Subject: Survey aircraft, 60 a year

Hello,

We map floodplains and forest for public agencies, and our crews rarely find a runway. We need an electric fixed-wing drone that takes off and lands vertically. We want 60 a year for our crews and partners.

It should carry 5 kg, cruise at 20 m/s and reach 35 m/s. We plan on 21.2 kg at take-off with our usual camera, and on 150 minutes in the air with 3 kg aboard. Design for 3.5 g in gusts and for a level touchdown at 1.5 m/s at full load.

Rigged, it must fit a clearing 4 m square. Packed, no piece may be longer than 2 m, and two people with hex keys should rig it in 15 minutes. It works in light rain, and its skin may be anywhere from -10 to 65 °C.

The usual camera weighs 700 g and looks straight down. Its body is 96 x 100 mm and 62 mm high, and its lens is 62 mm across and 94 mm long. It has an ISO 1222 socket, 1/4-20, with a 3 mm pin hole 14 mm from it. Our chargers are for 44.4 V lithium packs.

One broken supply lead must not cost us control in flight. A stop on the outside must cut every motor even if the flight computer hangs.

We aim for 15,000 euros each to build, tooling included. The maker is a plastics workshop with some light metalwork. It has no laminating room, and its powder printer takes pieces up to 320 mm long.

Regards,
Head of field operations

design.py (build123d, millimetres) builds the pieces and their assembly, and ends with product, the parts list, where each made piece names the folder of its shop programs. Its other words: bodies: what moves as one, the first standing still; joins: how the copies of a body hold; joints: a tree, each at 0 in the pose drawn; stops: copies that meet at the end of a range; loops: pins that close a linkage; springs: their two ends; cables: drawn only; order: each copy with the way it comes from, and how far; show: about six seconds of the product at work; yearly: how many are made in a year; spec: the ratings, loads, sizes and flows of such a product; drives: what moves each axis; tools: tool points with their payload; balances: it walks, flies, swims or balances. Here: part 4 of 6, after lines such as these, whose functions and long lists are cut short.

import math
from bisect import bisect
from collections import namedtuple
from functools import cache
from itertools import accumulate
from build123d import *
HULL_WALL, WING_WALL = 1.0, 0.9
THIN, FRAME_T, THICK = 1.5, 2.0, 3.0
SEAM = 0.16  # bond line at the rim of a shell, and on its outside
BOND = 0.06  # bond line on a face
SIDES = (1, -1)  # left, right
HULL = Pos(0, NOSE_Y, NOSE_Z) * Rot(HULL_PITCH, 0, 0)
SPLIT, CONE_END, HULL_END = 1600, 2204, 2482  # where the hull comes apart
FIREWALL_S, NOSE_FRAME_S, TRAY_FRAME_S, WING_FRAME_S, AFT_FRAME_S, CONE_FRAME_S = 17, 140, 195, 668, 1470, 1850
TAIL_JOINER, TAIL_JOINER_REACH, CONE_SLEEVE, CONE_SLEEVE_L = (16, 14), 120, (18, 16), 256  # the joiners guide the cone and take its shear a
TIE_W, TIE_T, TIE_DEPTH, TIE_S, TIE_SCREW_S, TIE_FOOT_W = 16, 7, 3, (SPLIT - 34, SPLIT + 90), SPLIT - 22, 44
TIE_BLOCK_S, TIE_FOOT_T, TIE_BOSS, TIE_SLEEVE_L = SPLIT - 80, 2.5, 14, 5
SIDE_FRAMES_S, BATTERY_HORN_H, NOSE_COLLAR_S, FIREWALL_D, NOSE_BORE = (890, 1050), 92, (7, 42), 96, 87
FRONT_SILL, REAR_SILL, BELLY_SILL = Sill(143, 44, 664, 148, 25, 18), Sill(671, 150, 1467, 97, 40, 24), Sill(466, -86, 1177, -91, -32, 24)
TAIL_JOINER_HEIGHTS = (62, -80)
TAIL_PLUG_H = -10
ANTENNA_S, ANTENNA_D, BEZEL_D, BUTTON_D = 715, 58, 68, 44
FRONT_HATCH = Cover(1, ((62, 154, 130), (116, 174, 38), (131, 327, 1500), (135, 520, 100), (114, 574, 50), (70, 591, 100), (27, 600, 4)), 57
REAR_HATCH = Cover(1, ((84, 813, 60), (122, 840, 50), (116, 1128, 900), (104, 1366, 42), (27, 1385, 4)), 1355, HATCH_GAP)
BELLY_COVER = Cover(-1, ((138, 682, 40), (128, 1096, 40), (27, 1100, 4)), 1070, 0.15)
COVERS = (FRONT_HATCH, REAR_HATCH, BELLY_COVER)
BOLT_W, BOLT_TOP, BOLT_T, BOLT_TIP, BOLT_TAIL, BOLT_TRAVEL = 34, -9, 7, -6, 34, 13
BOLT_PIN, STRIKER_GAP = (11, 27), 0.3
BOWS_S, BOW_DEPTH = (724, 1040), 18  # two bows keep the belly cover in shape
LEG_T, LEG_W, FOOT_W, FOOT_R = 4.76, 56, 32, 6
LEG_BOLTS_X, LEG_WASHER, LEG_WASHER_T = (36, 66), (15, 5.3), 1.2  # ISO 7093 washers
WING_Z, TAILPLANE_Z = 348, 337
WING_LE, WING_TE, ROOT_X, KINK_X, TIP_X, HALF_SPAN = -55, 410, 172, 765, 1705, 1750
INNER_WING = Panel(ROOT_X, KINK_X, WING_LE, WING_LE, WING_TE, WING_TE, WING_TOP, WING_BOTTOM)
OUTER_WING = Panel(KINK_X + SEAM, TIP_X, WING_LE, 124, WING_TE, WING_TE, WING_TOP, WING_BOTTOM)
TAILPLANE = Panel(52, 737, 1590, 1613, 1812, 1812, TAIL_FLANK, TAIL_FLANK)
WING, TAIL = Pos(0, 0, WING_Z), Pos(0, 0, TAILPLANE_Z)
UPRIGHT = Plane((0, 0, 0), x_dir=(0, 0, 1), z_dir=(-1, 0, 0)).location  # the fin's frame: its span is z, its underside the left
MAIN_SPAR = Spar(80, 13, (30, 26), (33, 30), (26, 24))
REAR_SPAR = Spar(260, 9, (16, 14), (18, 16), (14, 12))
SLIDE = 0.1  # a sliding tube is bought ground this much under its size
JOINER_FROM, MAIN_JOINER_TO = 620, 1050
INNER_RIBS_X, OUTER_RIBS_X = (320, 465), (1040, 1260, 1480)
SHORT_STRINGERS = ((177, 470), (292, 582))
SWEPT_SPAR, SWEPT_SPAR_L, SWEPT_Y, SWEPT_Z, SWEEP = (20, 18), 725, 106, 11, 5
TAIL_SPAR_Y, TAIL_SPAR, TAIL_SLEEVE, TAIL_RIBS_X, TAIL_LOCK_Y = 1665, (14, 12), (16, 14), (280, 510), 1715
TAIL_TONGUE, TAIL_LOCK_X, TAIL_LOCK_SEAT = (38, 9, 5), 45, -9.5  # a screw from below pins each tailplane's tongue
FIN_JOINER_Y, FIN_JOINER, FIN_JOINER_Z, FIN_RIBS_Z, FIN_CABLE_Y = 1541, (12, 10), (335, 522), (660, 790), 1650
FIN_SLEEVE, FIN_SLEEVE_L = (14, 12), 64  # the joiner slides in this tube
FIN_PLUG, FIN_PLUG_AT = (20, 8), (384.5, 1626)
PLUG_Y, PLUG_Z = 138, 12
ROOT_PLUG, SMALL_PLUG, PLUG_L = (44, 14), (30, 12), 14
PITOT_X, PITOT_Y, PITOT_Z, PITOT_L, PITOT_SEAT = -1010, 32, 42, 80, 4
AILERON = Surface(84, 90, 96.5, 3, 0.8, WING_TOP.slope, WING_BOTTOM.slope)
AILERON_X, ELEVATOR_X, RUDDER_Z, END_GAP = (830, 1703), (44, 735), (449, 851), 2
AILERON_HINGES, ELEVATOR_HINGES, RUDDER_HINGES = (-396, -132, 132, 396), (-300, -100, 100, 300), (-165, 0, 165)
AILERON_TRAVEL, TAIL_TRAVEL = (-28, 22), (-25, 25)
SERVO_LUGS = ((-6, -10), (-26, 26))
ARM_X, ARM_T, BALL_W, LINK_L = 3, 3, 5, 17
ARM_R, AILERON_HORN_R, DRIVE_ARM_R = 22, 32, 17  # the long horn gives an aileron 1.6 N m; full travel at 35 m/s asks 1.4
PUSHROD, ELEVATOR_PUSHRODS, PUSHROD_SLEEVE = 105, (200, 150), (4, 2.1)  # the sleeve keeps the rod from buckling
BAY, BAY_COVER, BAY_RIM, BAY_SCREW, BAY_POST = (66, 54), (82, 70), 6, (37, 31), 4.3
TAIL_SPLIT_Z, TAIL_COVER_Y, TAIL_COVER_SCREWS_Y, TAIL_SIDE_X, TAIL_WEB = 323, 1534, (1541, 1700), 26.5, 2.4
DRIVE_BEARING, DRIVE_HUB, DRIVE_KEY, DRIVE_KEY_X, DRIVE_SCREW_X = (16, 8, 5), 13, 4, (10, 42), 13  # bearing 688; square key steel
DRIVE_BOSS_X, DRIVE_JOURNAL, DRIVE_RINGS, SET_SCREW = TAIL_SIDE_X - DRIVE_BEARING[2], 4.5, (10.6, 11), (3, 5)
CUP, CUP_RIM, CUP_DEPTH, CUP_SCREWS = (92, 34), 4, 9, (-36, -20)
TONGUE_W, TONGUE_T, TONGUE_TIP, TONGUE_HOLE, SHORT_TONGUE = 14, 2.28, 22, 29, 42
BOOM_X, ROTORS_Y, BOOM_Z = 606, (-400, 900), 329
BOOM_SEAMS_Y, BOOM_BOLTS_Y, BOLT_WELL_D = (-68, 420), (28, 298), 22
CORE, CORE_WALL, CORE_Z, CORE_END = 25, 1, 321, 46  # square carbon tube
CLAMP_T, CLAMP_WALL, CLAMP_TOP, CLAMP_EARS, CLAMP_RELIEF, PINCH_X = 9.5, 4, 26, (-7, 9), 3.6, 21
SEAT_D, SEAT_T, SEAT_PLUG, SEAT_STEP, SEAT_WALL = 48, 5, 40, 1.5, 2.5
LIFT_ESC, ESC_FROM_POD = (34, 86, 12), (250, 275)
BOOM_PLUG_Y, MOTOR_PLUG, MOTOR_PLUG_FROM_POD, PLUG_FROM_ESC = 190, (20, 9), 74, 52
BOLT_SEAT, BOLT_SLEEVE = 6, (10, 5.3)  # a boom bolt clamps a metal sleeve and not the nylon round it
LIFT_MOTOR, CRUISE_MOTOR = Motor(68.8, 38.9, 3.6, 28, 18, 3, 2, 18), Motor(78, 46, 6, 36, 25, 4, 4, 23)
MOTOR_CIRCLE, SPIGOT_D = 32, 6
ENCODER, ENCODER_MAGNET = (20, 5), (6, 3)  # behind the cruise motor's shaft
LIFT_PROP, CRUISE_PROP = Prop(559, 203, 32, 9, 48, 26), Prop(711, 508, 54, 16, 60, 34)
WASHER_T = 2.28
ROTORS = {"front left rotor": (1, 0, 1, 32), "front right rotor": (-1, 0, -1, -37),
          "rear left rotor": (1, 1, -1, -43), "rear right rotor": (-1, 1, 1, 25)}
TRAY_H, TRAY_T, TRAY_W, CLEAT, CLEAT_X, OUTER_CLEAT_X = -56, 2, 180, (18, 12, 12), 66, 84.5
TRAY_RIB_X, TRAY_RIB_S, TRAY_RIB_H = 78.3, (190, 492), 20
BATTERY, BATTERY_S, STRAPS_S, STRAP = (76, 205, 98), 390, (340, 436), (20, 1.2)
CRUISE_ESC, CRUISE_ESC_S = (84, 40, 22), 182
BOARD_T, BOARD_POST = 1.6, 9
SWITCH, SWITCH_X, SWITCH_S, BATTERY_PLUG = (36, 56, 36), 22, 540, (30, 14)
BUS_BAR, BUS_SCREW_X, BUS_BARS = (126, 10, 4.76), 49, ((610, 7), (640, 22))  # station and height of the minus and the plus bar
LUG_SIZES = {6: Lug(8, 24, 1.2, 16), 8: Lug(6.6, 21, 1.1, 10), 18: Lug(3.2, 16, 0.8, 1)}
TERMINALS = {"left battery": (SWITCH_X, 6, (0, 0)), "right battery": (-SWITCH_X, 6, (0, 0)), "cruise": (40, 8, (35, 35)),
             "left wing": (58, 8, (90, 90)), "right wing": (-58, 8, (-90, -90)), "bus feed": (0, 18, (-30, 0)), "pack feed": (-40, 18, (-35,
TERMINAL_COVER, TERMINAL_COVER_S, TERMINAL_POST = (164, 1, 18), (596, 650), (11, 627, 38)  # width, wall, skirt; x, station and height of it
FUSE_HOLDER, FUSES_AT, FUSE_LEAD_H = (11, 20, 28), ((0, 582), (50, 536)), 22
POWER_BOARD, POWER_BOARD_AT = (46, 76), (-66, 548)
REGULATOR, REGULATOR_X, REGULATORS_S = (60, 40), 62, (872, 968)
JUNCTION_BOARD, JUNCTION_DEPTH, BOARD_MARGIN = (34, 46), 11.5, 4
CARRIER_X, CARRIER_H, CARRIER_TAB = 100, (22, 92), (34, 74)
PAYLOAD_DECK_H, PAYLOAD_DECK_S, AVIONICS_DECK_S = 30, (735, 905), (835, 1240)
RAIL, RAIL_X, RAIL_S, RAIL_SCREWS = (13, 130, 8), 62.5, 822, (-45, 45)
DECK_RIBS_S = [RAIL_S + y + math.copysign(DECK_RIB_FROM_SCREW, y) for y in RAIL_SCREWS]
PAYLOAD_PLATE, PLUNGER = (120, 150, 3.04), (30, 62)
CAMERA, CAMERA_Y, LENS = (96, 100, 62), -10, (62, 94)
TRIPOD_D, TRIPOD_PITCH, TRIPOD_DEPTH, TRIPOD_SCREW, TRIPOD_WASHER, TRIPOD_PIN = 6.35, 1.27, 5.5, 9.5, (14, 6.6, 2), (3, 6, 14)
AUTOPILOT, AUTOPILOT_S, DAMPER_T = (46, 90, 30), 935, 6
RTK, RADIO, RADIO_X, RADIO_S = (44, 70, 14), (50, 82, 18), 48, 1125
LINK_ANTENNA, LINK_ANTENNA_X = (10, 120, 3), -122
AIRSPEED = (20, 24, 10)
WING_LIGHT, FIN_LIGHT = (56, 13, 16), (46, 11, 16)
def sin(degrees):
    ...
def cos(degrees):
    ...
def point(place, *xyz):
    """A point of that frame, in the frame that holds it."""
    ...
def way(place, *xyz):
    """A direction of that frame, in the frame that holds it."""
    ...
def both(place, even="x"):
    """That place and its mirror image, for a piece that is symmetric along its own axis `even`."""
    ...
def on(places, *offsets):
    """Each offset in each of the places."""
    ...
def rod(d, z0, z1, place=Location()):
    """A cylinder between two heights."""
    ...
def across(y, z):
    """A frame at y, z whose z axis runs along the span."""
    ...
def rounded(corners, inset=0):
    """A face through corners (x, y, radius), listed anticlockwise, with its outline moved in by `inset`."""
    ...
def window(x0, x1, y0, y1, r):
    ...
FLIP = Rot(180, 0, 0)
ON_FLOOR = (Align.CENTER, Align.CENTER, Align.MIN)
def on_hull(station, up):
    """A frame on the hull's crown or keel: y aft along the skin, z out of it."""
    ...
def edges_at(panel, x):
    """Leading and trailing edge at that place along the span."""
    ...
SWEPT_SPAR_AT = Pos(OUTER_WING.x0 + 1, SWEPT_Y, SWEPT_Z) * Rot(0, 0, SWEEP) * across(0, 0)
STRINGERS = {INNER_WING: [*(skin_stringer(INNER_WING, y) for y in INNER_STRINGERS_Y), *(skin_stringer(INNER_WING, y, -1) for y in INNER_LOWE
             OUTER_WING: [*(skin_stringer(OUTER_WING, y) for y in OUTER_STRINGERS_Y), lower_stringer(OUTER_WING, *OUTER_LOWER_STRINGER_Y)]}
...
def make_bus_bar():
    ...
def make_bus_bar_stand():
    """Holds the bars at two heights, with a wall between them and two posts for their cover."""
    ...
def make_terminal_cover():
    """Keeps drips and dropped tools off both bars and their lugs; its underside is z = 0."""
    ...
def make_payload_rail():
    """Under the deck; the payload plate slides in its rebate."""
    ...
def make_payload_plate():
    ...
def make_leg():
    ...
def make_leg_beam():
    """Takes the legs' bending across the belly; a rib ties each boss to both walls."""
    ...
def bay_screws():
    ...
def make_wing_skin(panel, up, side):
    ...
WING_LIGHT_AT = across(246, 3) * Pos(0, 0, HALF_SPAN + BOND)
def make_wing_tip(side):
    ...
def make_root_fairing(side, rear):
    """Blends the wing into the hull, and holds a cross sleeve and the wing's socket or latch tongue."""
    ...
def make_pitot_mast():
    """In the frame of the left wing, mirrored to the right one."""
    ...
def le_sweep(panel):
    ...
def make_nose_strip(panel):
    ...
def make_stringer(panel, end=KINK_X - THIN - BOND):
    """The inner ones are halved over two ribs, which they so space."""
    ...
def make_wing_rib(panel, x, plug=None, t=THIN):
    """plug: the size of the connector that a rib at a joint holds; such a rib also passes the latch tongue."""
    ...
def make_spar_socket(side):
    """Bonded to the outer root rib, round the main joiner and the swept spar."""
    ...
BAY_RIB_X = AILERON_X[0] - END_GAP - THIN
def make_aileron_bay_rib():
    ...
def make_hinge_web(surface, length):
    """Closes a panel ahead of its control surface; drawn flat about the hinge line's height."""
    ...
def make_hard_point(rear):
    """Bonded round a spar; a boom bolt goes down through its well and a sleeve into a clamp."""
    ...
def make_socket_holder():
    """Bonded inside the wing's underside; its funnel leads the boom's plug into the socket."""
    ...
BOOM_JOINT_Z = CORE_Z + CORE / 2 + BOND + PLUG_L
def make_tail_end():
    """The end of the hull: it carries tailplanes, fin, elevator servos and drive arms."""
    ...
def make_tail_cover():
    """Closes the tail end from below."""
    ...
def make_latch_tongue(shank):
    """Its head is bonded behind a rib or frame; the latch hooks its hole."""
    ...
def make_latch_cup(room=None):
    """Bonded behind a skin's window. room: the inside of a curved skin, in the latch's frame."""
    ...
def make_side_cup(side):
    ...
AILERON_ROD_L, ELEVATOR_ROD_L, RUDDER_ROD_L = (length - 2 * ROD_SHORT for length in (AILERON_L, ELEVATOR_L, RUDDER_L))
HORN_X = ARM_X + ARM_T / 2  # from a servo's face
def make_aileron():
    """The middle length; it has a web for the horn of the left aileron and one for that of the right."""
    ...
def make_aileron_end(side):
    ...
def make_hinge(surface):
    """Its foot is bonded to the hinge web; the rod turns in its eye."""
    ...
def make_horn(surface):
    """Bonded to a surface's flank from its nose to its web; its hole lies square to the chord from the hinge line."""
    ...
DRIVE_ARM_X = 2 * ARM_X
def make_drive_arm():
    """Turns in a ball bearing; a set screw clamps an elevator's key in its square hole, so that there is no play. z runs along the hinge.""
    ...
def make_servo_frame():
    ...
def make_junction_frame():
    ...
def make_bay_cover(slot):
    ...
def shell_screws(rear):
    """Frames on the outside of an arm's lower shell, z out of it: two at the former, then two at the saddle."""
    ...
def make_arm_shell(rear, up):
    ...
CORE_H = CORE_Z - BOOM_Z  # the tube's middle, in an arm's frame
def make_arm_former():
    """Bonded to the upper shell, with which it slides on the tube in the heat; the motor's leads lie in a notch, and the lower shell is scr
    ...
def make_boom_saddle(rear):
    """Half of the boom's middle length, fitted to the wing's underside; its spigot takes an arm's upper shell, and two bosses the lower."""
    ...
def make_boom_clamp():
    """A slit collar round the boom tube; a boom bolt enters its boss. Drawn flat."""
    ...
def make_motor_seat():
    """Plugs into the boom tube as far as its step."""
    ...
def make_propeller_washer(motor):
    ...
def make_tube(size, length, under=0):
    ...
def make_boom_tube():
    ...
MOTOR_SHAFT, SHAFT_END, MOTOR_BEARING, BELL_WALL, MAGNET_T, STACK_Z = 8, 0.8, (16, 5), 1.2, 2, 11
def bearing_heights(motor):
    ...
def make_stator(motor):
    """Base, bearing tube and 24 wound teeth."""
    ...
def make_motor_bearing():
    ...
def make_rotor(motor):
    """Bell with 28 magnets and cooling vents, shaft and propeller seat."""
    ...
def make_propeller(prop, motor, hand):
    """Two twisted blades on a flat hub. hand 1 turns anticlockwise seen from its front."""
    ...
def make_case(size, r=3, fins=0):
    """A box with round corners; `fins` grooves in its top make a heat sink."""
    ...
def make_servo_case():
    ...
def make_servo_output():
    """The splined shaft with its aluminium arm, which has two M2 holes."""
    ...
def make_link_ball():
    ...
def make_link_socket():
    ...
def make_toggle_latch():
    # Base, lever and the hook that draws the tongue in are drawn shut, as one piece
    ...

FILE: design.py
def make_connector(size, male, contacts=9):
    """One half of a keyed plug; its mating face is z = 0 and its body lies below."""
    w, h = size
    with BuildPart() as half:
        with BuildSketch():
            RectangleRounded(w, h, 3)
        extrude(amount=-PLUG_L)
        with BuildSketch():
            add(rounded([(x * (w / 2 - 3 - (y < 0) * 1.5), y * (h / 2 - 2.5), h / 8) for x, y in ((-1, -1), (1, -1), (1, 1), (-1, 1))], 0.1 * male))
        extrude(amount=6 if male else -6.5, mode=Mode.ADD if male else Mode.SUBTRACT)
        if male:
            with Locations((0, 0, 6)), GridLocations((w - 13) / (contacts - 1), 0, contacts, 1):
                Hole(0.6, 4)
    return half.part


def make_battery_switch():
    with BuildPart() as switch:
        add(make_case(SWITCH))
        with Locations((0, 0, SWITCH[2] + PLUG_L)):
            add(make_connector(BATTERY_PLUG, True, 2))
    return switch.part


def make_light(size):
    length, w, high = size
    with BuildPart() as light:
        with BuildSketch():
            SlotOverall(length, w)
        extrude(amount=high)
        fillet(edges().group_by(Axis.Z)[-1], 0.45 * w)
    return light.part


def make_antenna():
    """Satellite antenna and compass, with the power and stop button in its top."""
    with BuildPart() as antenna:
        Cylinder(ANTENNA_D / 2, 16, align=ON_FLOOR)
        fillet(edges().group_by(Axis.Z)[-1], 3)
        with BuildSketch(Plane.XY.offset(16)):
            Circle(BUTTON_D / 2 + 1)
            Circle(BUTTON_D / 2, mode=Mode.SUBTRACT)
        extrude(amount=-1.5, mode=Mode.SUBTRACT)
    return antenna.part


def make_ring_lug(size):
    """Its barrel points to -y."""
    with BuildPart() as lug:
        with BuildSketch():
            Circle(5)
            add(window(-size.d / 2, size.d / 2, -12, 0, 0))
            Circle(2.65, mode=Mode.SUBTRACT)
        extrude(amount=size.t)
        add(rod(size.d, 9, size.length, Pos(0, 0, size.d / 2 + 0.1) * Rot(90, 0, 0)))
    return lug.part


def make_fuse_holder():
    """The cap over the blade fuse is drawn shut."""
    w, length, high = FUSE_HOLDER
    with BuildPart() as holder:
        add(make_case(FUSE_HOLDER))
        with BuildSketch(Plane.XY.offset(high)):
            RectangleRounded(w - 3, length - 3, 2)
        extrude(amount=8)
    return holder.part


def make_pitot_tube():
    with BuildPart() as tube:
        Cylinder(3, PITOT_L, align=ON_FLOOR)
        chamfer(edges().group_by(Axis.Z)[-1], 1.5)
        Hole(0.8)
    return tube.part


def make_strap():
    """Round both packs, both ribs and the tray, whose top is y = 0."""
    corners = mirrored([(STRAP_X, -TRAY_T - 0.05, 0), (STRAP_X, TRAY_RIB_H + 0.1, 0), (BATTERY[0] + 0.6, BATTERY[2] + 0.05, 0)])
    with BuildPart() as strap:
        with BuildSketch():
            add(rounded(corners, -STRAP[1]))
            add(rounded(corners), mode=Mode.SUBTRACT)
        extrude(amount=STRAP[0] / 2, both=True)
    return strap.part


def make_camera():
    """Hangs from z = 0 and looks down."""
    with BuildPart() as camera:
        with BuildSketch():
            RectangleRounded(*CAMERA[:2], 8)
        extrude(amount=-CAMERA[2])
        add(rod(LENS[0], -CAMERA[2] - LENS[1], -CAMERA[2]))
        add(rod(LENS[0] - 8, -CAMERA[2] - LENS[1], 3 - CAMERA[2] - LENS[1]), mode=Mode.SUBTRACT)
        Hole(TRIPOD_D / 2, TRIPOD_DEPTH)
        with Locations((0, TRIPOD_PIN[2])):
            Hole(TRIPOD_PIN[0] / 2 + 0.1, 4)
    return camera.part


def make_plunger():
    with BuildPart() as plunger:
        with BuildSketch():
            RegularPolygon(5.7, 6)
        extrude(amount=-8)
        add(rod(6, 0, PAYLOAD_PLATE[2] - 0.1))
        add(rod(3, -12, PAYLOAD_PLATE[2] + THICK + 0.5))
        add(rod(14, -22, -11))
    return plunger.part


# ================================================================ standard parts

# head diameter, head height, key
SCREW_HEADS = {("ISO4762", 2): (3.8, 2, 1.5), ("ISO4762", 3): (5.5, 3, 2.5), ("ISO4762", 5): (8.5, 5, 4),
               ("ISO7380", 3): (5.7, 1.65, 2), ("ISO7380", 4): (7.6, 2.2, 2.5), ("ISO7380", 5): (9.5, 2.75, 3), ("ISO7380", TRIPOD_D): (11.1, 3.35, 3.97),
               ("TAPPING", 2.2): (4.2, 1.83, 0), ("TAPPING", 2.9): (5.5, 2.41, 0)}


def make_screw(standard, d, length):
    head, high, key = SCREW_HEADS[standard, d]
    tip, taper = (0.1 * d, 0.8 * d) if standard == "TAPPING" else (0.38 * d, 0.12 * d)
    crown = {"ISO4762": (0.9 * high, 0.45 * head), "ISO7380": (0.35 * high, 0.25 * head), "TAPPING": (0.58 * high, 0.33 * head)}[standard]
    with BuildPart() as screw:
        with BuildSketch(Plane.XZ):
            Polygon((0, -length), (tip, -length), (d / 2, taper - length), (d / 2, 0), (head / 2, 0), (head / 2, crown[0]), (crown[1], high), (0, high), align=None)
        revolve(axis=Axis.Z)
        with BuildSketch(Plane.XY.offset(high)):
            if key:
                RegularPolygon(key / 2, 6, major_radius=False)
            else:
                Rectangle(0.5 * head, 0.12 * head)
                Rectangle(0.12 * head, 0.5 * head)
        extrude(amount=-0.55 * high, mode=Mode.SUBTRACT)
    return screw.part


def make_set_screw(d, length):
    with BuildPart() as screw:
        Cylinder(d / 2, length, align=(Align.CENTER, Align.CENTER, Align.MAX))
        chamfer(edges().group_by(Axis.Z)[0], 0.12 * d)
        with BuildSketch():
            RegularPolygon(d / 4, 6, major_radius=False)
        extrude(amount=-2, mode=Mode.SUBTRACT)
    return screw.part


def make_insert(d, length):
    with BuildPart() as insert:
        Cylinder((d + 1) / 2, length, align=(Align.CENTER, Align.CENTER, Align.MAX))
        Hole(d / 2)
    return insert.part


def make_pushrod(length):
    with BuildPart() as pushrod:
        Cylinder(1, length, align=(Align.CENTER, Align.CENTER, Align.MAX))  # M2
    return pushrod.part


def make_lock_nut():
    with BuildPart() as nut:
        with BuildSketch():
            RegularPolygon(2, 6, major_radius=False)
        extrude(amount=1.6)
        Cylinder(1.8, 2.2, align=ON_FLOOR)
        Hole(1)
    return nut.part


# ================================================================ places of the copies

def pair(*places, even="x"):
    """Those places on the left, then their mirror images on the right."""
    return [both(place, even)[k] for k in (0, 1) for place in places]


def ring(motor_circle, count, start, z):
    return [Pos(motor_circle / 2 * cos(start + 360 * k / count), motor_circle / 2 * sin(start + 360 * k / count), z) for k in range(count)]


def rib_place(frame, x):
    return frame * Pos(x, 0, 0) * Plane.YZ.location


def web_place(hinge, surface, x=0):
    return hinge * Pos(x, surface.hinge - surface.web - THIN / 2, 0) * Rot(90, 0, 0)


def nose_strip_places(frame, panel):
    start, end, count = NOSE_STRIPS[panel]
    middles = [start + (end - start) * (k + 0.5) / count for k in range(count)]
    return [frame * Pos(x, edges_at(panel, x)[0]) * Rot(0, 0, le_sweep(panel)) for x in middles]


def hinge_places(hinge, spots):
    return [hinge * Pos(x, 0, 0) for x in spots]


ABOUT, AFTWARD, TURNED = Rot(0, 0, 180), Rot(-90, 0, 0), Rot(0, 180, 0)
TAILS = [TAIL, TAIL * TURNED]
LATCHES = [HULL * on_hull(cover.notch, cover.up) for cover in COVERS]
ANTENNA_AT = HULL * on_hull(ANTENNA_S, 1)
TRAY_AT = HULL * Pos(0, 0, TRAY_H)
DECK_AT = HULL * Pos(0, 0, CARRIER_H[1] + BOND + THIN)
POWER_CARRIER = TRAY_AT * Pos(*POWER_BOARD_AT, BOND)
REGULATOR_CARRIERS = [DECK_AT * Pos(side * REGULATOR_X, s, BOND) * Rot(0, 0, 90) for side in SIDES for s in REGULATORS_S]
POWER_AT, *REGULATORS = on([POWER_CARRIER, *REGULATOR_CARRIERS], Pos(0, 0, BOARD_POST))
BOARD_SCREWS = [board * Pos(x, y, BOARD_T) for board, size in zip((POWER_AT, *REGULATORS), (POWER_BOARD, *[REGULATOR] * 4)) for x, y in board_holes(size)]
SWITCHES = [TRAY_AT * Pos(side * SWITCH_X, SWITCH_S, BOND) for side in SIDES]
BARS = [TRAY_AT * Pos(0, s, BOND + h) for s, h in BUS_BARS]
LUGS = {name: [bar * Pos(x, 0, BUS_BAR[2]) * Rot(0, 0, turn) for bar, turn in zip(BARS, turns) if turn is not None] for name, (x, _, turns) in TERMINALS.items()}
LUG_PLACES = {gauge: [lug for name, lugs in LUGS.items() if TERMINALS[name][1] == gauge for lug in lugs] for gauge in LUG_SIZES}
TERMINAL_SCREWS = [lug * Pos(0, 0, LUG_SIZES[gauge].t) for gauge, lugs in LUG_PLACES.items() for lug in lugs]
TERMINAL_COVER_AT = TRAY_AT * Pos(0, 0, BOND + TERMINAL_POST[2])
FUSES = [TRAY_AT * Pos(*at, BOND) for at in FUSES_AT]
LINK_ANTENNA_AT = HULL * Pos(LINK_ANTENNA_X, REAR_FRAME_S + FRAME_T / 2 + BOND) * AFTWARD
RAILS_AT = HULL * Pos(0, RAIL_S, PAYLOAD_DECK_H - THICK)
PLATE_AT = RAILS_AT * Pos(0, 0, -PAYLOAD_PLATE[2] - 0.2)
BEAMS = [HULL * place for place in LEG_PLACES]
LEGS = on(BEAMS, Location(), ABOUT)
LEG_BOLTS = on(LEGS, *(Pos(x, 0, -LEG_T) * FLIP for x in LEG_BOLTS_X))

SLEEVE_L, SPAR_FROM = 2 * (ROOT_X - 0.3), 2
SPAR_L, JOINER_L = KINK_X - SPAR_FROM, (MAIN_JOINER_TO - JOINER_FROM, TIP_X + 8 - JOINER_FROM)
TAIL_JOINER_S = (AFT_FRAME_S - 6, SPLIT + TAIL_JOINER_REACH)
SEAM_FRAMES = [HULL * seam_frame(up) for up in (1, -1)]
TIE_SCREWS = [frame * tie_screw_place(up) for frame, up in zip(SEAM_FRAMES, (1, -1))]
TAIL_SPAR_L, TAIL_SLEEVE_L = TAILPLANE.x1 + 5 - SPAR_FROM, 2 * TAILPLANE.x0 - 1
OUTER_ROOT_X = OUTER_WING.x0 + THICK / 2
AILERON_WEB_L, ELEVATOR_WEB_L = TIP_X - BAY_RIB_X - THIN / 2 - BOND, TAILPLANE.x1 - TAILPLANE.x0
# Mating faces of the plugs: z points from the socket to the plug
ROOT_JOINTS, KINK_JOINTS = (pair(WING * across(PLUG_Y, PLUG_Z) * Pos(0, 0, x)) for x in (ROOT_X - SEAM / 2, KINK_X + SEAM / 2))
TAIL_JOINT = HULL * Pos(0, SPLIT + SEAM / 2, TAIL_PLUG_H) * AFTWARD
BOOM_JOINTS = pair(Pos(BOOM_X, BOOM_PLUG_Y, BOOM_JOINT_Z) * Rot(0, 0, 90) * TURNED)
FIN_JOINT = UPRIGHT * across(FIN_PLUG_AT[1], 0) * Pos(0, 0, FIN_PLUG_AT[0])
BATTERY_JOINTS = on(SWITCHES, Pos(0, 0, SWITCH[2] + PLUG_L))
PLUGGED = Pos(0, 0, 0.02) * TURNED
INNER_STRINGERS, OUTER_STRINGERS = (pair(*on([WING], *STRINGERS[panel]), even="z") for panel in (INNER_WING, OUTER_WING))
WING_CUPS, SIDE_CUPS = pair(*(WING * place for place in WING_LATCHES), even="y"), pair(HULL * SIDE_LATCH, even="y")
TOGGLES = [*WING_CUPS, UPRIGHT * FIN_LATCH_AT, *SIDE_CUPS]

SERVOS = [*pair(AILERON_SERVO, even="z"), *ELEVATOR_SERVOS, UPRIGHT * RUDDER_SERVO]
SERVO_SCREWS = [*pair(*(AILERON_SERVO * Pos(*lug, -1) * FLIP for lug in SERVO_LUGS)),
                *(Pos(point(servo, *lug, 0)) * Pos(0, 0, -1) * FLIP for servo in ELEVATOR_SERVOS for lug in SERVO_LUGS),
                *(SERVOS[-1] * Pos(*lug, -1) * FLIP for lug in SERVO_LUGS)]
BAY_COVER_AT = Pos(0, 0, WING_WALL + BOND - THIN / 2)
JUNCTIONS = pair(JUNCTION_BAY_AT * Pos(0, 0, JUNCTION_DEPTH) * TURNED, even="y")

# A linkage's two frames lie on the servo's shaft and on the hinge line; the link is at -z, on the radii of arm and horn
Linkage = namedtuple("Linkage", "arm horn radii travel")
LINK_X, LINK_THREAD = ARM_X + ARM_T + BALL_W / 2, 10


def linkage(servo, hinge, radii, travel):
    at = point(hinge.inverse() * servo)
    return Linkage(hinge * Pos(at), hinge * Pos(at.X, 0, 0), radii, travel)


LINKAGES = dict(zip(("left aileron", "right aileron", "left elevator", "right elevator", "rudder"), map(
    linkage, SERVOS, [*both(AILERON_HINGE, "y"), *both(ELEVATOR_HINGE, "y"), RUDDER_HINGE * FLIP],
    [(ARM_R, AILERON_HORN_R)] * 2 + [(DRIVE_ARM_R, DRIVE_ARM_R)] * 2 + [(ARM_R, ARM_R)], (AILERON_TRAVEL,) * 2 + (TAIL_TRAVEL,) * 3)))
BALLS = [place * Pos(LINK_X, 0, -radius) for link in LINKAGES.values() for place, radius in zip(link[:2], link.radii)]
SOCKETS = [Plane(ball.position, x_dir=way(ball, 1, 0, 0), z_dir=way(ball, 1, 0, 0).cross(BALLS[k ^ 1].position - ball.position)).location
           for k, ball in enumerate(BALLS)]
PUSHRODS = [socket * Pos(0, LINK_THREAD, 0) * Rot(90, 0, 0) for socket in SOCKETS[::2]]
PUSHROD_LENGTHS = [length - 2 * LINK_THREAD for length in (PUSHROD, *ELEVATOR_PUSHRODS)]
SLEEVES = on(SOCKETS[::2], Pos(0, LINK_L + 0.5, 0) * AFTWARD)
SLEEVE_LENGTHS = [length - 2 * LINK_L - 1 for length in (PUSHROD, *ELEVATOR_PUSHRODS)]
OUTWARD = Rot(0, 90, 0)
HORN_AT = Pos(HORN_X, 0, 0)
ELEVATORS = on(TAILS, TAIL.inverse() * ELEVATOR_HINGE)
DRIVE_AXES = pair(across(ELEVATOR_Y, TAILPLANE_Z))
DRIVE_BEARINGS = on(DRIVE_AXES, Pos(0, 0, DRIVE_BOSS_X))
TAIL_LOCKS = pair(TAIL * Pos(TAIL_LOCK_X, TAIL_LOCK_Y, TAIL_LOCK_SEAT) * FLIP)

ARMS = [ARM_PLACES[f"{end} {side} rotor"] for side in ("left", "right") for end in ("front", "rear")]
FRONT_ARMS, REAR_ARMS = ARMS[::2], ARMS[1::2]
LIFT_ROTORS = sorted(ROTORS, key=lambda name: (-ROTORS[name][0], ROTORS[name][1]))
SEATS = on(ARMS, Pos(0, 0, SEAT_TOP))
BELLS = [Pos(seat.position) * Rot(0, 0, ROTORS[name][3]) for seat, name in zip(SEATS, LIFT_ROTORS)]
LIFT_HUB, CRUISE_HUB = (Pos(0, 0, motor.h + motor.hub) for motor in (LIFT_MOTOR, CRUISE_MOTOR))
ESCS = [arm * Pos(0, ESC_FROM_POD[k % 2], CORE_H - CORE / 2 - BOND) * TURNED for k, arm in enumerate(ARMS)]
MOTOR_PLUG_X = CORE / 2 + BOND + MOTOR_PLUG[1] / 2
MOTOR_JOINTS = on(ARMS, Plane((MOTOR_PLUG_X, MOTOR_PLUG_FROM_POD, 0), x_dir=(0, 0, 1), z_dir=(0, -1, 0)).location)
ESC_JOINTS = pair(*(Plane((BOOM_X - MOTOR_PLUG_X, y - aft * (esc + PLUG_FROM_ESC), BOOM_Z), x_dir=(0, 0, 1), z_dir=(0, aft, 0)).location
                    for y, esc, aft in zip(ROTORS_Y, ESC_FROM_POD, (-1, 1))))
SHELL_SCREWS = [arm * screw * Pos(0, 0, BOND) for k, arm in enumerate(ARMS) for screw in shell_screws(k % 2)]
ENCODER_AT = CRUISE_AT * Pos(0, 0, -THICK - BOND) * FLIP
CLAMPS = pair(*(Pos(BOOM_X, y, CORE_Z) * Plane.XZ.location for y in BOOM_BOLTS_Y), even="z")
BOOM_BOLTS = pair(*(WING * Pos(BOOM_X, y, BOLT_SEAT) for y in BOOM_BOLTS_Y))
BOLT_SLEEVE_L = WING_Z + BOLT_SEAT - CORE_Z - CLAMP_TOP
PITOT_AT = WING * Pos(PITOT_X, PITOT_Y + PITOT_SEAT - BOND, PITOT_Z) * Rot(90, 0, 0)
SENSOR_AT = SENSOR_BAY_AT * Pos(0, 0, JUNCTION_DEPTH + BAY_POST - BOND) * TURNED


def copies(piece, places):
    return [place * piece for place in places]


if __name__ == "__main__":
    small_screw, long_screw = make_screw("TAPPING", 2.2, 6.5), make_screw("TAPPING", 2.9, 9.5)
    assembly = Compound(children=[
        HULL * make_hull_shell(-1),  # Lower hull shell-1
        HULL * make_hull_shell(1),  # Upper hull shell-1
        HULL * make_cover(FRONT_HATCH),  # Front hatch-1
        HULL * make_cover(REAR_HATCH),  # Rear hatch-1
        HULL * make_cover(BELLY_COVER),  # Belly cover-1
        HULL * make_gasket(FRONT_HATCH),  # Front hatch gasket-1
        HULL * make_gasket(REAR_HATCH),  # Rear hatch gasket-1
        *copies(make_drip_cup(), LATCHES[:2]),  # Drip cup
        LATCHES[0] * make_latch_housing(FRONT_HATCH),  # Front latch housing-1
        LATCHES[1] * make_latch_housing(REAR_HATCH),  # Rear latch housing-1
        LATCHES[2] * make_latch_housing(BELLY_COVER),  # Belly latch housing-1
        LATCHES[0] * make_striker(FRONT_HATCH),  # Front striker-1
        LATCHES[1] * make_striker(REAR_HATCH),  # Rear striker-1
        LATCHES[2] * make_striker(BELLY_COVER),  # Belly striker-1
        HULL * tongue_place(FRONT_HATCH) * make_cover_tongue(FRONT_HATCH),  # Front cover tongue-1
        HULL * tongue_place(REAR_HATCH) * make_cover_tongue(REAR_HATCH),  # Rear cover tongue-1
        HULL * tongue_place(BELLY_COVER) * make_cover_tongue(BELLY_COVER),  # Belly cover tongue-1
        *copies(make_latch_bolt(), LATCHES),  # Latch bolt
        *copies(make_latch_spring(), on(LATCHES, LATCH_SPRING_AT)),  # Latch spring
        *copies(make_tube((3, 0), 8), on(LATCHES, Pos(*BOLT_PIN, BOLT_TOP - BOLT_T - 3.3))),  # Latch pin
        HULL * make_hatch_keeper(1),  # Left hatch keeper-1
        HULL * make_hatch_keeper(-1),  # Right hatch keeper-1
        ANTENNA_AT * make_antenna_bezel(),  # Antenna bezel-1
        ANTENNA_AT * Pos(0, 0, BOND - 11) * make_antenna(),  # Antenna-1
        *copies(seam_strip(SIDE_SEAM), pair(HULL, even="z")),  # Side seam strip
        *copies(make_sill(FRONT_SILL), pair(HULL * sill_place(FRONT_SILL), even="z")),  # Front sill
        *copies(make_sill(REAR_SILL), pair(HULL * sill_place(REAR_SILL), even="z")),  # Rear sill
        *copies(make_sill(BELLY_SILL), pair(HULL * sill_place(BELLY_SILL), even="z")),  # Belly sill
        frame_place(BOWS_S[0]) * make_cover_bow(BOWS_S[0]),  # Front cover bow-1
        frame_place(BOWS_S[1]) * make_cover_bow(BOWS_S[1]),  # Rear cover bow-1
        HULL * make_nose_collar(),  # Nose collar-1

        frame_place(FIREWALL_S) * make_firewall(),  # Firewall-1
        frame_place(NOSE_FRAME_S) * make_nose_frame(),  # Nose frame-1
        frame_place(TRAY_FRAME_S) * make_tray_frame(),  # Tray frame-1
        frame_place(FRONT_FLOOR_S) * make_leg_floor(0),  # Front floor frame-1
        frame_place(BATTERY_FRAME_S) * make_battery_frame(),  # Battery frame-1
        frame_place(WING_FRAME_S) * make_wing_frame(),  # Wing frame-1
        *copies(make_side_frame(SIDE_FRAMES_S[0]), pair(frame_place(SIDE_FRAMES_S[0]), even="z")),  # Front side frame
        *copies(make_side_frame(SIDE_FRAMES_S[1]), pair(frame_place(SIDE_FRAMES_S[1]), even="z")),  # Rear side frame
        frame_place(REAR_FLOOR_S) * make_leg_floor(1),  # Rear floor frame-1
        frame_place(REAR_FRAME_S) * make_rear_frame(),  # Rear frame-1
        frame_place(AFT_FRAME_S) * make_spine_frame(AFT_FRAME_S),  # Aft frame-1
        frame_place(JOINT_FRAME_S) * make_spine_frame(JOINT_FRAME_S, THICK, True),  # Joint frame-1
        *copies(make_spar_carrier(), [rib_place(HULL, side * CARRIER_X) for side in SIDES]),  # Spar carrier
        HULL * Pos(0, 0, PAYLOAD_DECK_H) * make_payload_deck(),  # Payload deck-1
        *copies(make_payload_deck_rib(), [frame_place(s) * Pos(0, PAYLOAD_DECK_H + BOND) for s in DECK_RIBS_S]),  # Payload deck rib
        DECK_AT * Pos(0, 0, -THIN) * make_avionics_deck(),  # Avionics deck-1
        *copies(make_leg_beam(), BEAMS),  # Leg beam
        *copies(make_leg(), LEGS),  # Leg
        *copies(make_tube(LEG_WASHER, LEG_WASHER_T), LEG_BOLTS),  # Leg washer
        *copies(make_screw("ISO7380", 5, 20), on(LEG_BOLTS, Pos(0, 0, LEG_WASHER_T))),  # Leg bolt with thread lock

        TRAY_AT * make_battery_tray(),  # Battery tray-1
        *copies(make_tray_rib(), [rib_place(TRAY_AT * Pos(0, 0, BOND), side * TRAY_RIB_X) for side in SIDES]),  # Tray rib
        *copies(make_tray_cleat(), [TRAY_AT * Pos(x, s, -TRAY_T) for x, s in CLEATS]),  # Tray cleat
        *copies(long_screw, [TRAY_AT * Pos(x, s) for x, s in CLEATS]),  # Tray screw

        *copies(make_battery_chock(), on([TRAY_AT * Pos(0, 0, BOND)], *CHOCKS)),  # Battery chock
        *copies(make_case(BATTERY), [TRAY_AT * Pos(side * (BATTERY[0] / 2 + 0.55), BATTERY_S, 0.02) for side in SIDES]),  # Battery
        *copies(make_strap(), [TRAY_AT * Pos(0, s) * Plane.XZ.location for s in STRAPS_S]),  # Battery strap
        TRAY_AT * Pos(0, CRUISE_ESC_S, BOND) * make_case(CRUISE_ESC, 3, 12),  # Cruise controller-1
        *copies(make_battery_switch(), SWITCHES),  # Battery switch
        *copies(make_connector(BATTERY_PLUG, False), on(BATTERY_JOINTS, PLUGGED)),  # Battery plug
        TRAY_AT * Pos(0, 0, BOND) * make_bus_bar_stand(),  # Bus bar stand-1
        *copies(make_bus_bar(), BARS),  # Bus bar
        *copies(long_screw, on(BARS, *(Pos(side * BUS_SCREW_X, 0, BUS_BAR[2]) for side in SIDES))),  # Stand screw
        *copies(make_ring_lug(LUG_SIZES[6]), LUG_PLACES[6]),  # Cable lug
        *copies(make_ring_lug(LUG_SIZES[8]), LUG_PLACES[8]),  # Drive cable lug
        *copies(make_ring_lug(LUG_SIZES[18]), LUG_PLACES[18]),  # Control cable lug
        *copies(make_screw("ISO7380", 5, 8), TERMINAL_SCREWS),  # Terminal screw with thread lock
        TERMINAL_COVER_AT * make_terminal_cover(),  # Terminal cover-1
        *copies(long_screw, [TERMINAL_COVER_AT * Pos(side * TERMINAL_POST[0], TERMINAL_POST[1], TERMINAL_COVER[1]) for side in SIDES]),  # Terminal cover screw
        *copies(make_fuse_holder(), FUSES),  # Fuse holder
        POWER_CARRIER * make_board_carrier(POWER_BOARD),  # Power board carrier-1
        POWER_AT * make_board(POWER_BOARD),  # Power board-1
        *copies(make_board_carrier(REGULATOR), REGULATOR_CARRIERS),  # Regulator carrier
        *copies(make_board(REGULATOR), REGULATORS),  # Regulator board
        *copies(long_screw, BOARD_SCREWS),  # Board screw
        DECK_AT * Pos(0, AUTOPILOT_S, BOND) * make_case((*AUTOPILOT[:2], DAMPER_T)),  # Autopilot pad-1
        DECK_AT * Pos(0, AUTOPILOT_S, DAMPER_T + 2 * BOND) * make_case(AUTOPILOT),  # Autopilot-1
        DECK_AT * Pos(RADIO_X, RADIO_S, BOND) * make_case(RTK),  # RTK receiver-1
        DECK_AT * Pos(-RADIO_X, RADIO_S, BOND) * make_case(RADIO, 3, 8),  # Radio-1
        LINK_ANTENNA_AT * make_case(LINK_ANTENNA),  # Link antenna-1
        *copies(make_payload_rail(), pair(RAILS_AT * Pos(RAIL_X, 0), even="y")),  # Payload rail
        *copies(make_screw("ISO7380", 3, 10), pair(*(RAILS_AT * Pos(RAIL_X + 2, y, THICK) for y in RAIL_SCREWS))),  # Rail screw with thread lock
        PLATE_AT * make_payload_plate(),  # Payload plate-1
        PLATE_AT * Pos(*PLUNGER) * make_plunger(),  # Index plunger-1
        PLATE_AT * Pos(0, CAMERA_Y) * make_camera(),  # Camera-1
        PLATE_AT * Pos(0, CAMERA_Y + TRIPOD_PIN[2], PAYLOAD_PLATE[2] - TRIPOD_PIN[1]) * make_tube((TRIPOD_PIN[0], 0), TRIPOD_PIN[1]),  # Camera pin-1
        PLATE_AT * Pos(0, CAMERA_Y, PAYLOAD_PLATE[2]) * make_tube(TRIPOD_WASHER[:2], TRIPOD_WASHER[2]),  # Camera washer-1
        PLATE_AT * Pos(0, CAMERA_Y, PAYLOAD_PLATE[2] + TRIPOD_WASHER[2]) * make_screw("ISO7380", TRIPOD_D, TRIPOD_SCREW),  # Camera screw with thread lock-1

        CRUISE_AT * make_stator(CRUISE_MOTOR),  # Cruise stator-1
        *copies(make_motor_bearing(), [CRUISE_AT * Pos(0, 0, z) for z in bearing_heights(CRUISE_MOTOR)]),  # Cruise bearing
        CRUISE_AT * make_rotor(CRUISE_MOTOR),  # Cruise bell-1
        CRUISE_AT * Pos(0, 0, SHAFT_END - BOND - ENCODER_MAGNET[1]) * make_tube((ENCODER_MAGNET[0], 0), ENCODER_MAGNET[1]),  # Encoder magnet-1
        ENCODER_AT * make_tube((ENCODER[0], 0), ENCODER[1]),  # Propeller encoder-1
        *copies(make_screw("ISO7380", 4, 8), [CRUISE_AT * at * FLIP for at in ring(MOTOR_CIRCLE, 4, 45, -THICK)]),  # Cruise motor screw with thread lock
        CRUISE_AT * CRUISE_HUB * make_propeller(CRUISE_PROP, CRUISE_MOTOR, 1),  # Nose propeller-1
        CRUISE_AT * CRUISE_HUB * Pos(0, 0, CRUISE_PROP.hub_h) * make_propeller_washer(CRUISE_MOTOR),  # Nose propeller washer-1
        *copies(make_screw("ISO7380", 4, 25), on([CRUISE_AT * CRUISE_HUB], *ring(CRUISE_MOTOR.circle, 4, 90, CRUISE_PROP.hub_h + WASHER_T))),  # Nose propeller screw with thread lock

        WING * across(*MAIN_SPAR[:2]) * Pos(0, 0, -SLEEVE_L / 2) * make_tube(MAIN_SPAR.sleeve, SLEEVE_L),  # Main sleeve-1
        WING * across(*REAR_SPAR[:2]) * Pos(0, 0, -SLEEVE_L / 2) * make_tube(REAR_SPAR.sleeve, SLEEVE_L),  # Rear sleeve-1
        WING * make_root_fairing(1, 0),  # Left front fairing-1
        WING * make_root_fairing(-1, 0),  # Right front fairing-1
        WING * make_root_fairing(1, 1),  # Left rear fairing-1
        WING * make_root_fairing(-1, 1),  # Right rear fairing-1
        *copies(make_connector(ROOT_PLUG, False), ROOT_JOINTS),  # Root socket
        *copies(make_connector(ROOT_PLUG, True), on(ROOT_JOINTS, PLUGGED)),  # Root plug
        *copies(make_connector(SMALL_PLUG, False), [*KINK_JOINTS, TAIL_JOINT]),  # Signal socket
        *copies(make_connector(SMALL_PLUG, True), on([*KINK_JOINTS, TAIL_JOINT], PLUGGED)),  # Signal plug
        *copies(make_connector(ROOT_PLUG, False), BOOM_JOINTS),  # Boom socket
        *copies(make_connector(ROOT_PLUG, True, 5), on(BOOM_JOINTS, PLUGGED)),  # Boom plug
        FIN_JOINT * make_connector(FIN_PLUG, False),  # Fin socket-1
        FIN_JOINT * PLUGGED * make_connector(FIN_PLUG, True, 5),  # Fin plug-1
        *copies(make_toggle_latch(), TOGGLES),  # Toggle latch
        *copies(long_screw, on(TOGGLES, *(Pos(x, 0, 1.5) for x in CUP_SCREWS))),  # Toggle screw
        *copies(make_latch_tongue(SHORT_TONGUE), on(TOGGLES[:5], Pos(0, 0, BOND))),  # Short tongue
        *copies(make_latch_tongue(LONG_TONGUE), on(SIDE_CUPS, Pos(0, 0, BOND))),  # Long tongue
        *copies(make_latch_cup(), WING_CUPS),  # Wing latch cup

        WING * make_wing_skin(INNER_WING, 1, 1),  # Left inner upper skin-1
        WING * make_wing_skin(INNER_WING, -1, 1),  # Left inner lower skin-1
        WING * make_wing_skin(INNER_WING, 1, -1),  # Right inner upper skin-1
        WING * make_wing_skin(INNER_WING, -1, -1),  # Right inner lower skin-1
        *copies(make_tube(MAIN_SPAR.tube, SPAR_L, SLIDE), pair(WING * across(*MAIN_SPAR[:2]) * Pos(0, 0, SPAR_FROM))),  # Main spar
        *copies(make_tube(REAR_SPAR.tube, SPAR_L, SLIDE), pair(WING * across(*REAR_SPAR[:2]) * Pos(0, 0, SPAR_FROM))),  # Rear spar
        *copies(make_wing_rib(INNER_WING, ROOT_X, ROOT_PLUG), pair(rib_place(WING, ROOT_X + THIN / 2), even="z")),  # Root rib
        *copies(make_wing_rib(INNER_WING, ROOT_X), pair(*(rib_place(WING, x) for x in INNER_RIBS_X), even="z")),  # Inner rib
        *copies(make_wing_rib(INNER_WING, ROOT_X, SMALL_PLUG), pair(rib_place(WING, KINK_X - THIN / 2), even="z")),  # Kink rib
        *copies(make_hard_point(0), pair(WING * Pos(BOOM_X, 0))),  # Front hard point
        *copies(make_hard_point(1), pair(WING * Pos(BOOM_X, 0))),  # Rear hard point
        *copies(make_stringer(INNER_WING), INNER_STRINGERS),  # Inner stringer
        *copies(make_stringer(INNER_WING, SHORT_STRINGERS[0][1]), pair(WING * SHORT_STRINGERS_AT[0], even="z")),  # Junction stringer
        *copies(make_stringer(INNER_WING, SHORT_STRINGERS[1][1]), pair(WING * SHORT_STRINGERS_AT[1], even="z")),  # Hard point stringer
        *copies(make_nose_strip(INNER_WING), pair(*nose_strip_places(WING, INNER_WING))),  # Inner nose strip
        *copies(make_socket_holder(), pair(WING * Pos(BOOM_X, BOOM_PLUG_Y))),  # Socket holder
        *copies(make_junction_frame(), [*pair(JUNCTION_BAY_AT), SENSOR_BAY_AT]),  # Junction frame
        *copies(make_board(JUNCTION_BOARD), JUNCTIONS),  # Junction board
        *copies(small_screw, on(JUNCTIONS, *(Pos(x, y, BOARD_T) for x, y in board_holes(JUNCTION_BOARD)))),  # Junction screw
        *copies(make_bay_cover(False), on([*pair(JUNCTION_BAY_AT), SENSOR_BAY_AT], BAY_COVER_AT)),  # Junction cover
        *copies(small_screw, on(on([*pair(JUNCTION_BAY_AT, SERVO_BAY_AT), SENSOR_BAY_AT], BAY_COVER_AT), *(Pos(x, y, -THIN / 2) * FLIP for x, y in bay_screws()))),  # Cover screw

        WING * make_wing_skin(OUTER_WING, 1, 1),  # Left outer upper skin-1
        WING * make_wing_skin(OUTER_WING, -1, 1),  # Left outer lower skin-1
        WING * make_wing_skin(OUTER_WING, 1, -1),  # Right outer upper skin-1
        WING * make_wing_skin(OUTER_WING, -1, -1),  # Right outer lower skin-1
        *copies(make_tube(MAIN_SPAR.joiner, JOINER_L[0], SLIDE), pair(WING * across(*MAIN_SPAR[:2]) * Pos(0, 0, JOINER_FROM))),  # Main joiner
        *copies(make_tube(REAR_SPAR.joiner, JOINER_L[1], SLIDE), pair(WING * across(*REAR_SPAR[:2]) * Pos(0, 0, JOINER_FROM))),  # Outer spar
        *copies(make_tube(SWEPT_SPAR, SWEPT_SPAR_L), pair(WING * SWEPT_SPAR_AT)),  # Swept spar
        *copies(make_wing_rib(OUTER_WING, OUTER_ROOT_X, SMALL_PLUG, THICK), pair(rib_place(WING, OUTER_ROOT_X), even="z")),  # Outer root rib
        WING * make_spar_socket(1),  # Left spar socket-1
        WING * make_spar_socket(-1),  # Right spar socket-1
        *copies(make_wing_rib(OUTER_WING, OUTER_RIBS_X[0]), pair(rib_place(WING, OUTER_RIBS_X[0]), even="z")),  # First outer rib
        *copies(make_wing_rib(OUTER_WING, OUTER_RIBS_X[1]), pair(rib_place(WING, OUTER_RIBS_X[1]), even="z")),  # Second outer rib
        *copies(make_wing_rib(OUTER_WING, OUTER_RIBS_X[2]), pair(rib_place(WING, OUTER_RIBS_X[2]), even="z")),  # Third outer rib
        *copies(make_aileron_bay_rib(), pair(rib_place(WING, BAY_RIB_X), even="z")),  # Aileron bay rib
        *copies(make_stringer(OUTER_WING), OUTER_STRINGERS),  # Outer stringer
        *copies(make_nose_strip(OUTER_WING), pair(*nose_strip_places(WING, OUTER_WING))),  # Outer nose strip
        *copies(make_hinge_web(AILERON, AILERON_WEB_L), pair(web_place(AILERON_HINGE, AILERON, TIP_X - (AILERON_WEB_L + sum(AILERON_X)) / 2))),  # Aileron web
        WING * make_wing_tip(1),  # Left wing tip-1
        WING * make_wing_tip(-1),  # Right wing tip-1
        WING * WING_LIGHT_AT * make_light(WING_LIGHT),  # Left wing light-1
        both(WING * WING_LIGHT_AT)[1] * make_light(WING_LIGHT),  # Right wing light-1
        WING * make_pitot_mast(),  # Pitot mast-1
        PITOT_AT * make_pitot_tube(),  # Pitot tube-1
        SENSOR_AT * make_case(AIRSPEED, 2),  # Airspeed sensor-1
        *copies(make_aileron(), pair(AILERON_HINGE)),  # Aileron
        *copies(make_aileron_end(1), pair(AILERON_HINGE)),  # Aileron end A
        *copies(make_aileron_end(-1), pair(AILERON_HINGE)),  # Aileron end B
        *copies(make_tube((AILERON.rod, 0), AILERON_ROD_L), pair(AILERON_HINGE * OUTWARD * Pos(0, 0, -AILERON_ROD_L / 2))),  # Aileron rod
        *copies(make_hinge(AILERON), pair(*hinge_places(AILERON_HINGE, AILERON_HINGES))),  # Aileron hinge
        *copies(make_horn(AILERON), pair(LINKAGES["left aileron"].horn * HORN_AT)),  # Aileron horn
        *copies(make_servo_frame(), pair(SERVO_BAY_AT)),  # Aileron servo frame
        *copies(make_bay_cover(True), pair(SERVO_BAY_AT * BAY_COVER_AT, even="z")),  # Aileron servo cover

        *copies(make_servo_case(), SERVOS),  # Servo
        *copies(make_servo_output(), [link.arm for link in LINKAGES.values()]),  # Servo arm
        *copies(small_screw, SERVO_SCREWS),  # Servo screw
        *copies(make_link_ball(), BALLS),  # Link ball
        *copies(make_link_socket(), SOCKETS),  # Link socket
        *copies(make_pushrod(PUSHROD_LENGTHS[0]), [*PUSHRODS[:2], PUSHRODS[4]]),  # Pushrod
        PUSHRODS[2] * make_pushrod(PUSHROD_LENGTHS[1]),  # Left elevator pushrod-1
        PUSHRODS[3] * make_pushrod(PUSHROD_LENGTHS[2]),  # Right elevator pushrod-1
        *copies(make_tube(PUSHROD_SLEEVE, SLEEVE_LENGTHS[0]), [*SLEEVES[:2], SLEEVES[4]]),  # Pushrod sleeve
        SLEEVES[2] * make_tube(PUSHROD_SLEEVE, SLEEVE_LENGTHS[1]),  # Left elevator pushrod sleeve-1
        SLEEVES[3] * make_tube(PUSHROD_SLEEVE, SLEEVE_LENGTHS[2]),  # Right elevator pushrod sleeve-1
        *copies(make_screw("ISO4762", 2, 8), on(BALLS[::2], OUTWARD * Pos(0, 0, BALL_W / 2))),  # Arm screw with thread lock
        *copies(make_screw("ISO4762", 2, 12), on(BALLS[1::2], OUTWARD * Pos(0, 0, -BALL_W / 2 - ARM_T) * FLIP)),  # Horn screw
        *copies(make_lock_nut(), on(BALLS[1::2], OUTWARD * Pos(0, 0, BALL_W / 2))),  # Horn nut

        *copies(make_boom_tube(), pair(Pos(BOOM_X, ROTORS_Y[0] + CORE_END, CORE_Z) * AFTWARD)),  # Boom tube
        *copies(make_boom_clamp(), CLAMPS),  # Boom clamp
        *copies(make_screw("ISO4762", 3, 16), on(CLAMPS, Pos(PINCH_X, CLAMP_EARS[0]) * Rot(90, 0, 0))),  # Pinch screw with thread lock
        *copies(make_tube(BOLT_SLEEVE, BOLT_SLEEVE_L), on(BOOM_BOLTS, FLIP)),  # Bolt sleeve
        *copies(make_tube(LEG_WASHER, LEG_WASHER_T), BOOM_BOLTS),  # Boom washer
        *copies(make_screw("ISO4762", 5, 20), on(BOOM_BOLTS, Pos(0, 0, LEG_WASHER_T))),  # Boom bolt with thread lock
        *copies(make_boom_saddle(0), pair(Pos(BOOM_X, 0, BOOM_Z))),  # Front saddle
        *copies(make_boom_saddle(1), pair(Pos(BOOM_X, 0, BOOM_Z))),  # Rear saddle
        *copies(make_arm_former(), ARMS),  # Arm former
        *copies(make_arm_shell(0, 1), FRONT_ARMS),  # Front arm upper shell
        *copies(make_arm_shell(0, -1), FRONT_ARMS),  # Front arm lower shell
        *copies(make_arm_shell(1, 1), REAR_ARMS),  # Rear arm upper shell
        *copies(make_arm_shell(1, -1), REAR_ARMS),  # Rear arm lower shell
        *copies(long_screw, SHELL_SCREWS),  # Arm shell screw
        *copies(make_case(LIFT_ESC, 3, 6), ESCS),  # Lift controller
        *copies(make_connector(MOTOR_PLUG, False), ESC_JOINTS),  # Controller socket
        *copies(make_connector(MOTOR_PLUG, True, 4), on(ESC_JOINTS, PLUGGED)),  # Controller plug
        *copies(make_connector(MOTOR_PLUG, False), MOTOR_JOINTS),  # Motor socket
        *copies(make_connector(MOTOR_PLUG, True, 3), on(MOTOR_JOINTS, PLUGGED)),  # Motor plug
        *copies(make_motor_seat(), SEATS),  # Motor seat
        *copies(make_stator(LIFT_MOTOR), SEATS),  # Lift stator
        *copies(make_motor_bearing(), on(SEATS, *(Pos(0, 0, z) for z in bearing_heights(LIFT_MOTOR)))),  # Lift bearing
        *copies(make_rotor(LIFT_MOTOR), BELLS),  # Lift bell
        *copies(make_screw("ISO7380", 4, 10), on(SEATS, *(at * FLIP for at in ring(MOTOR_CIRCLE, 4, 45, -SEAT_T)))),  # Lift motor screw with thread lock
        *copies(make_propeller(LIFT_PROP, LIFT_MOTOR, 1), on(BELLS[::3], LIFT_HUB)),  # Anticlockwise propeller
        *copies(make_propeller(LIFT_PROP, LIFT_MOTOR, -1), on(BELLS[1:3], LIFT_HUB)),  # Clockwise propeller
        *copies(make_propeller_washer(LIFT_MOTOR), on(BELLS, LIFT_HUB * Pos(0, 0, LIFT_PROP.hub_h))),  # Lift propeller washer
        *copies(make_screw("ISO7380", 3, 20), on(on(BELLS, LIFT_HUB), *ring(LIFT_MOTOR.circle, 2, 90, LIFT_PROP.hub_h + WASHER_T))),  # Lift propeller screw with thread lock

        *copies(make_tube(TAIL_JOINER, TAIL_JOINER_S[1] - TAIL_JOINER_S[0], SLIDE), [HULL * Pos(0, TAIL_JOINER_S[0], h) * AFTWARD for h in TAIL_JOINER_HEIGHTS]),  # Tail joiner
        HULL * make_cone_shell(1),  # Left cone shell-1
        HULL * make_cone_shell(-1),  # Right cone shell-1
        SEAM_FRAMES[0] * seam_strip(CROWN_SEAM),  # Crown seam strip-1
        SEAM_FRAMES[1] * seam_strip(KEEL_SEAM),  # Keel seam strip-1
        *copies(make_tube(CONE_SLEEVE, CONE_SLEEVE_L), [HULL * Pos(0, SPLIT + SEAM, h) * AFTWARD for h in TAIL_JOINER_HEIGHTS]),  # Cone sleeve
        SEAM_FRAMES[0] * make_tie(CROWN_SEAM),  # Crown tie-1
        SEAM_FRAMES[1] * make_tie(KEEL_SEAM),  # Keel tie-1
        SEAM_FRAMES[0] * make_tie_block(1),  # Crown tie block-1
        SEAM_FRAMES[1] * make_tie_block(-1),  # Keel tie block-1
        *copies(make_insert(5, TIE_T), TIE_SCREWS),  # Tie insert
        *copies(make_tube(BOLT_SLEEVE, TIE_SLEEVE_L), TIE_SCREWS),  # Tie sleeve
        *copies(make_screw("ISO7380", 5, 12), on(TIE_SCREWS, Pos(0, 0, TIE_SLEEVE_L))),  # Tie screw with locking patch
        frame_place(CONE_FRONT_S) * make_spine_frame(CONE_FRONT_S, FRAME_T, True),  # Cone front frame-1
        frame_place(CONE_FRAME_S) * make_spine_frame(CONE_FRAME_S),  # Cone frame-1
        SIDE_CUPS[0] * make_side_cup(1),  # Left cone latch cup-1
        SIDE_CUPS[1] * make_side_cup(-1),  # Right cone latch cup-1
        make_tail_end(),  # Tail end-1
        make_tail_cover(),  # Tail cover-1
        *copies(long_screw, [Pos(0, y, TAIL_SPLIT_Z - 9) * FLIP for y in TAIL_COVER_SCREWS_Y]),  # Tail cover screw
        TAIL * across(TAIL_SPAR_Y, 0) * Pos(0, 0, -TAIL_SLEEVE_L / 2) * make_tube(TAIL_SLEEVE, TAIL_SLEEVE_L),  # Tail sleeve-1
        Pos(0, FIN_JOINER_Y, FIN_JOINER_Z[0]) * make_tube(FIN_SLEEVE, FIN_SLEEVE_L),  # Fin sleeve-1
        *copies(make_drive_arm(), on(DRIVE_AXES, Pos(0, 0, DRIVE_ARM_X))),  # Drive arm

        *copies(make_tube((DRIVE_RINGS[0], DRIVE_BEARING[1]), DRIVE_BEARING[2]), DRIVE_BEARINGS),  # Drive bearing inner ring
        *copies(make_tube((DRIVE_BEARING[0], DRIVE_RINGS[1]), DRIVE_BEARING[2]), DRIVE_BEARINGS),  # Drive bearing outer ring
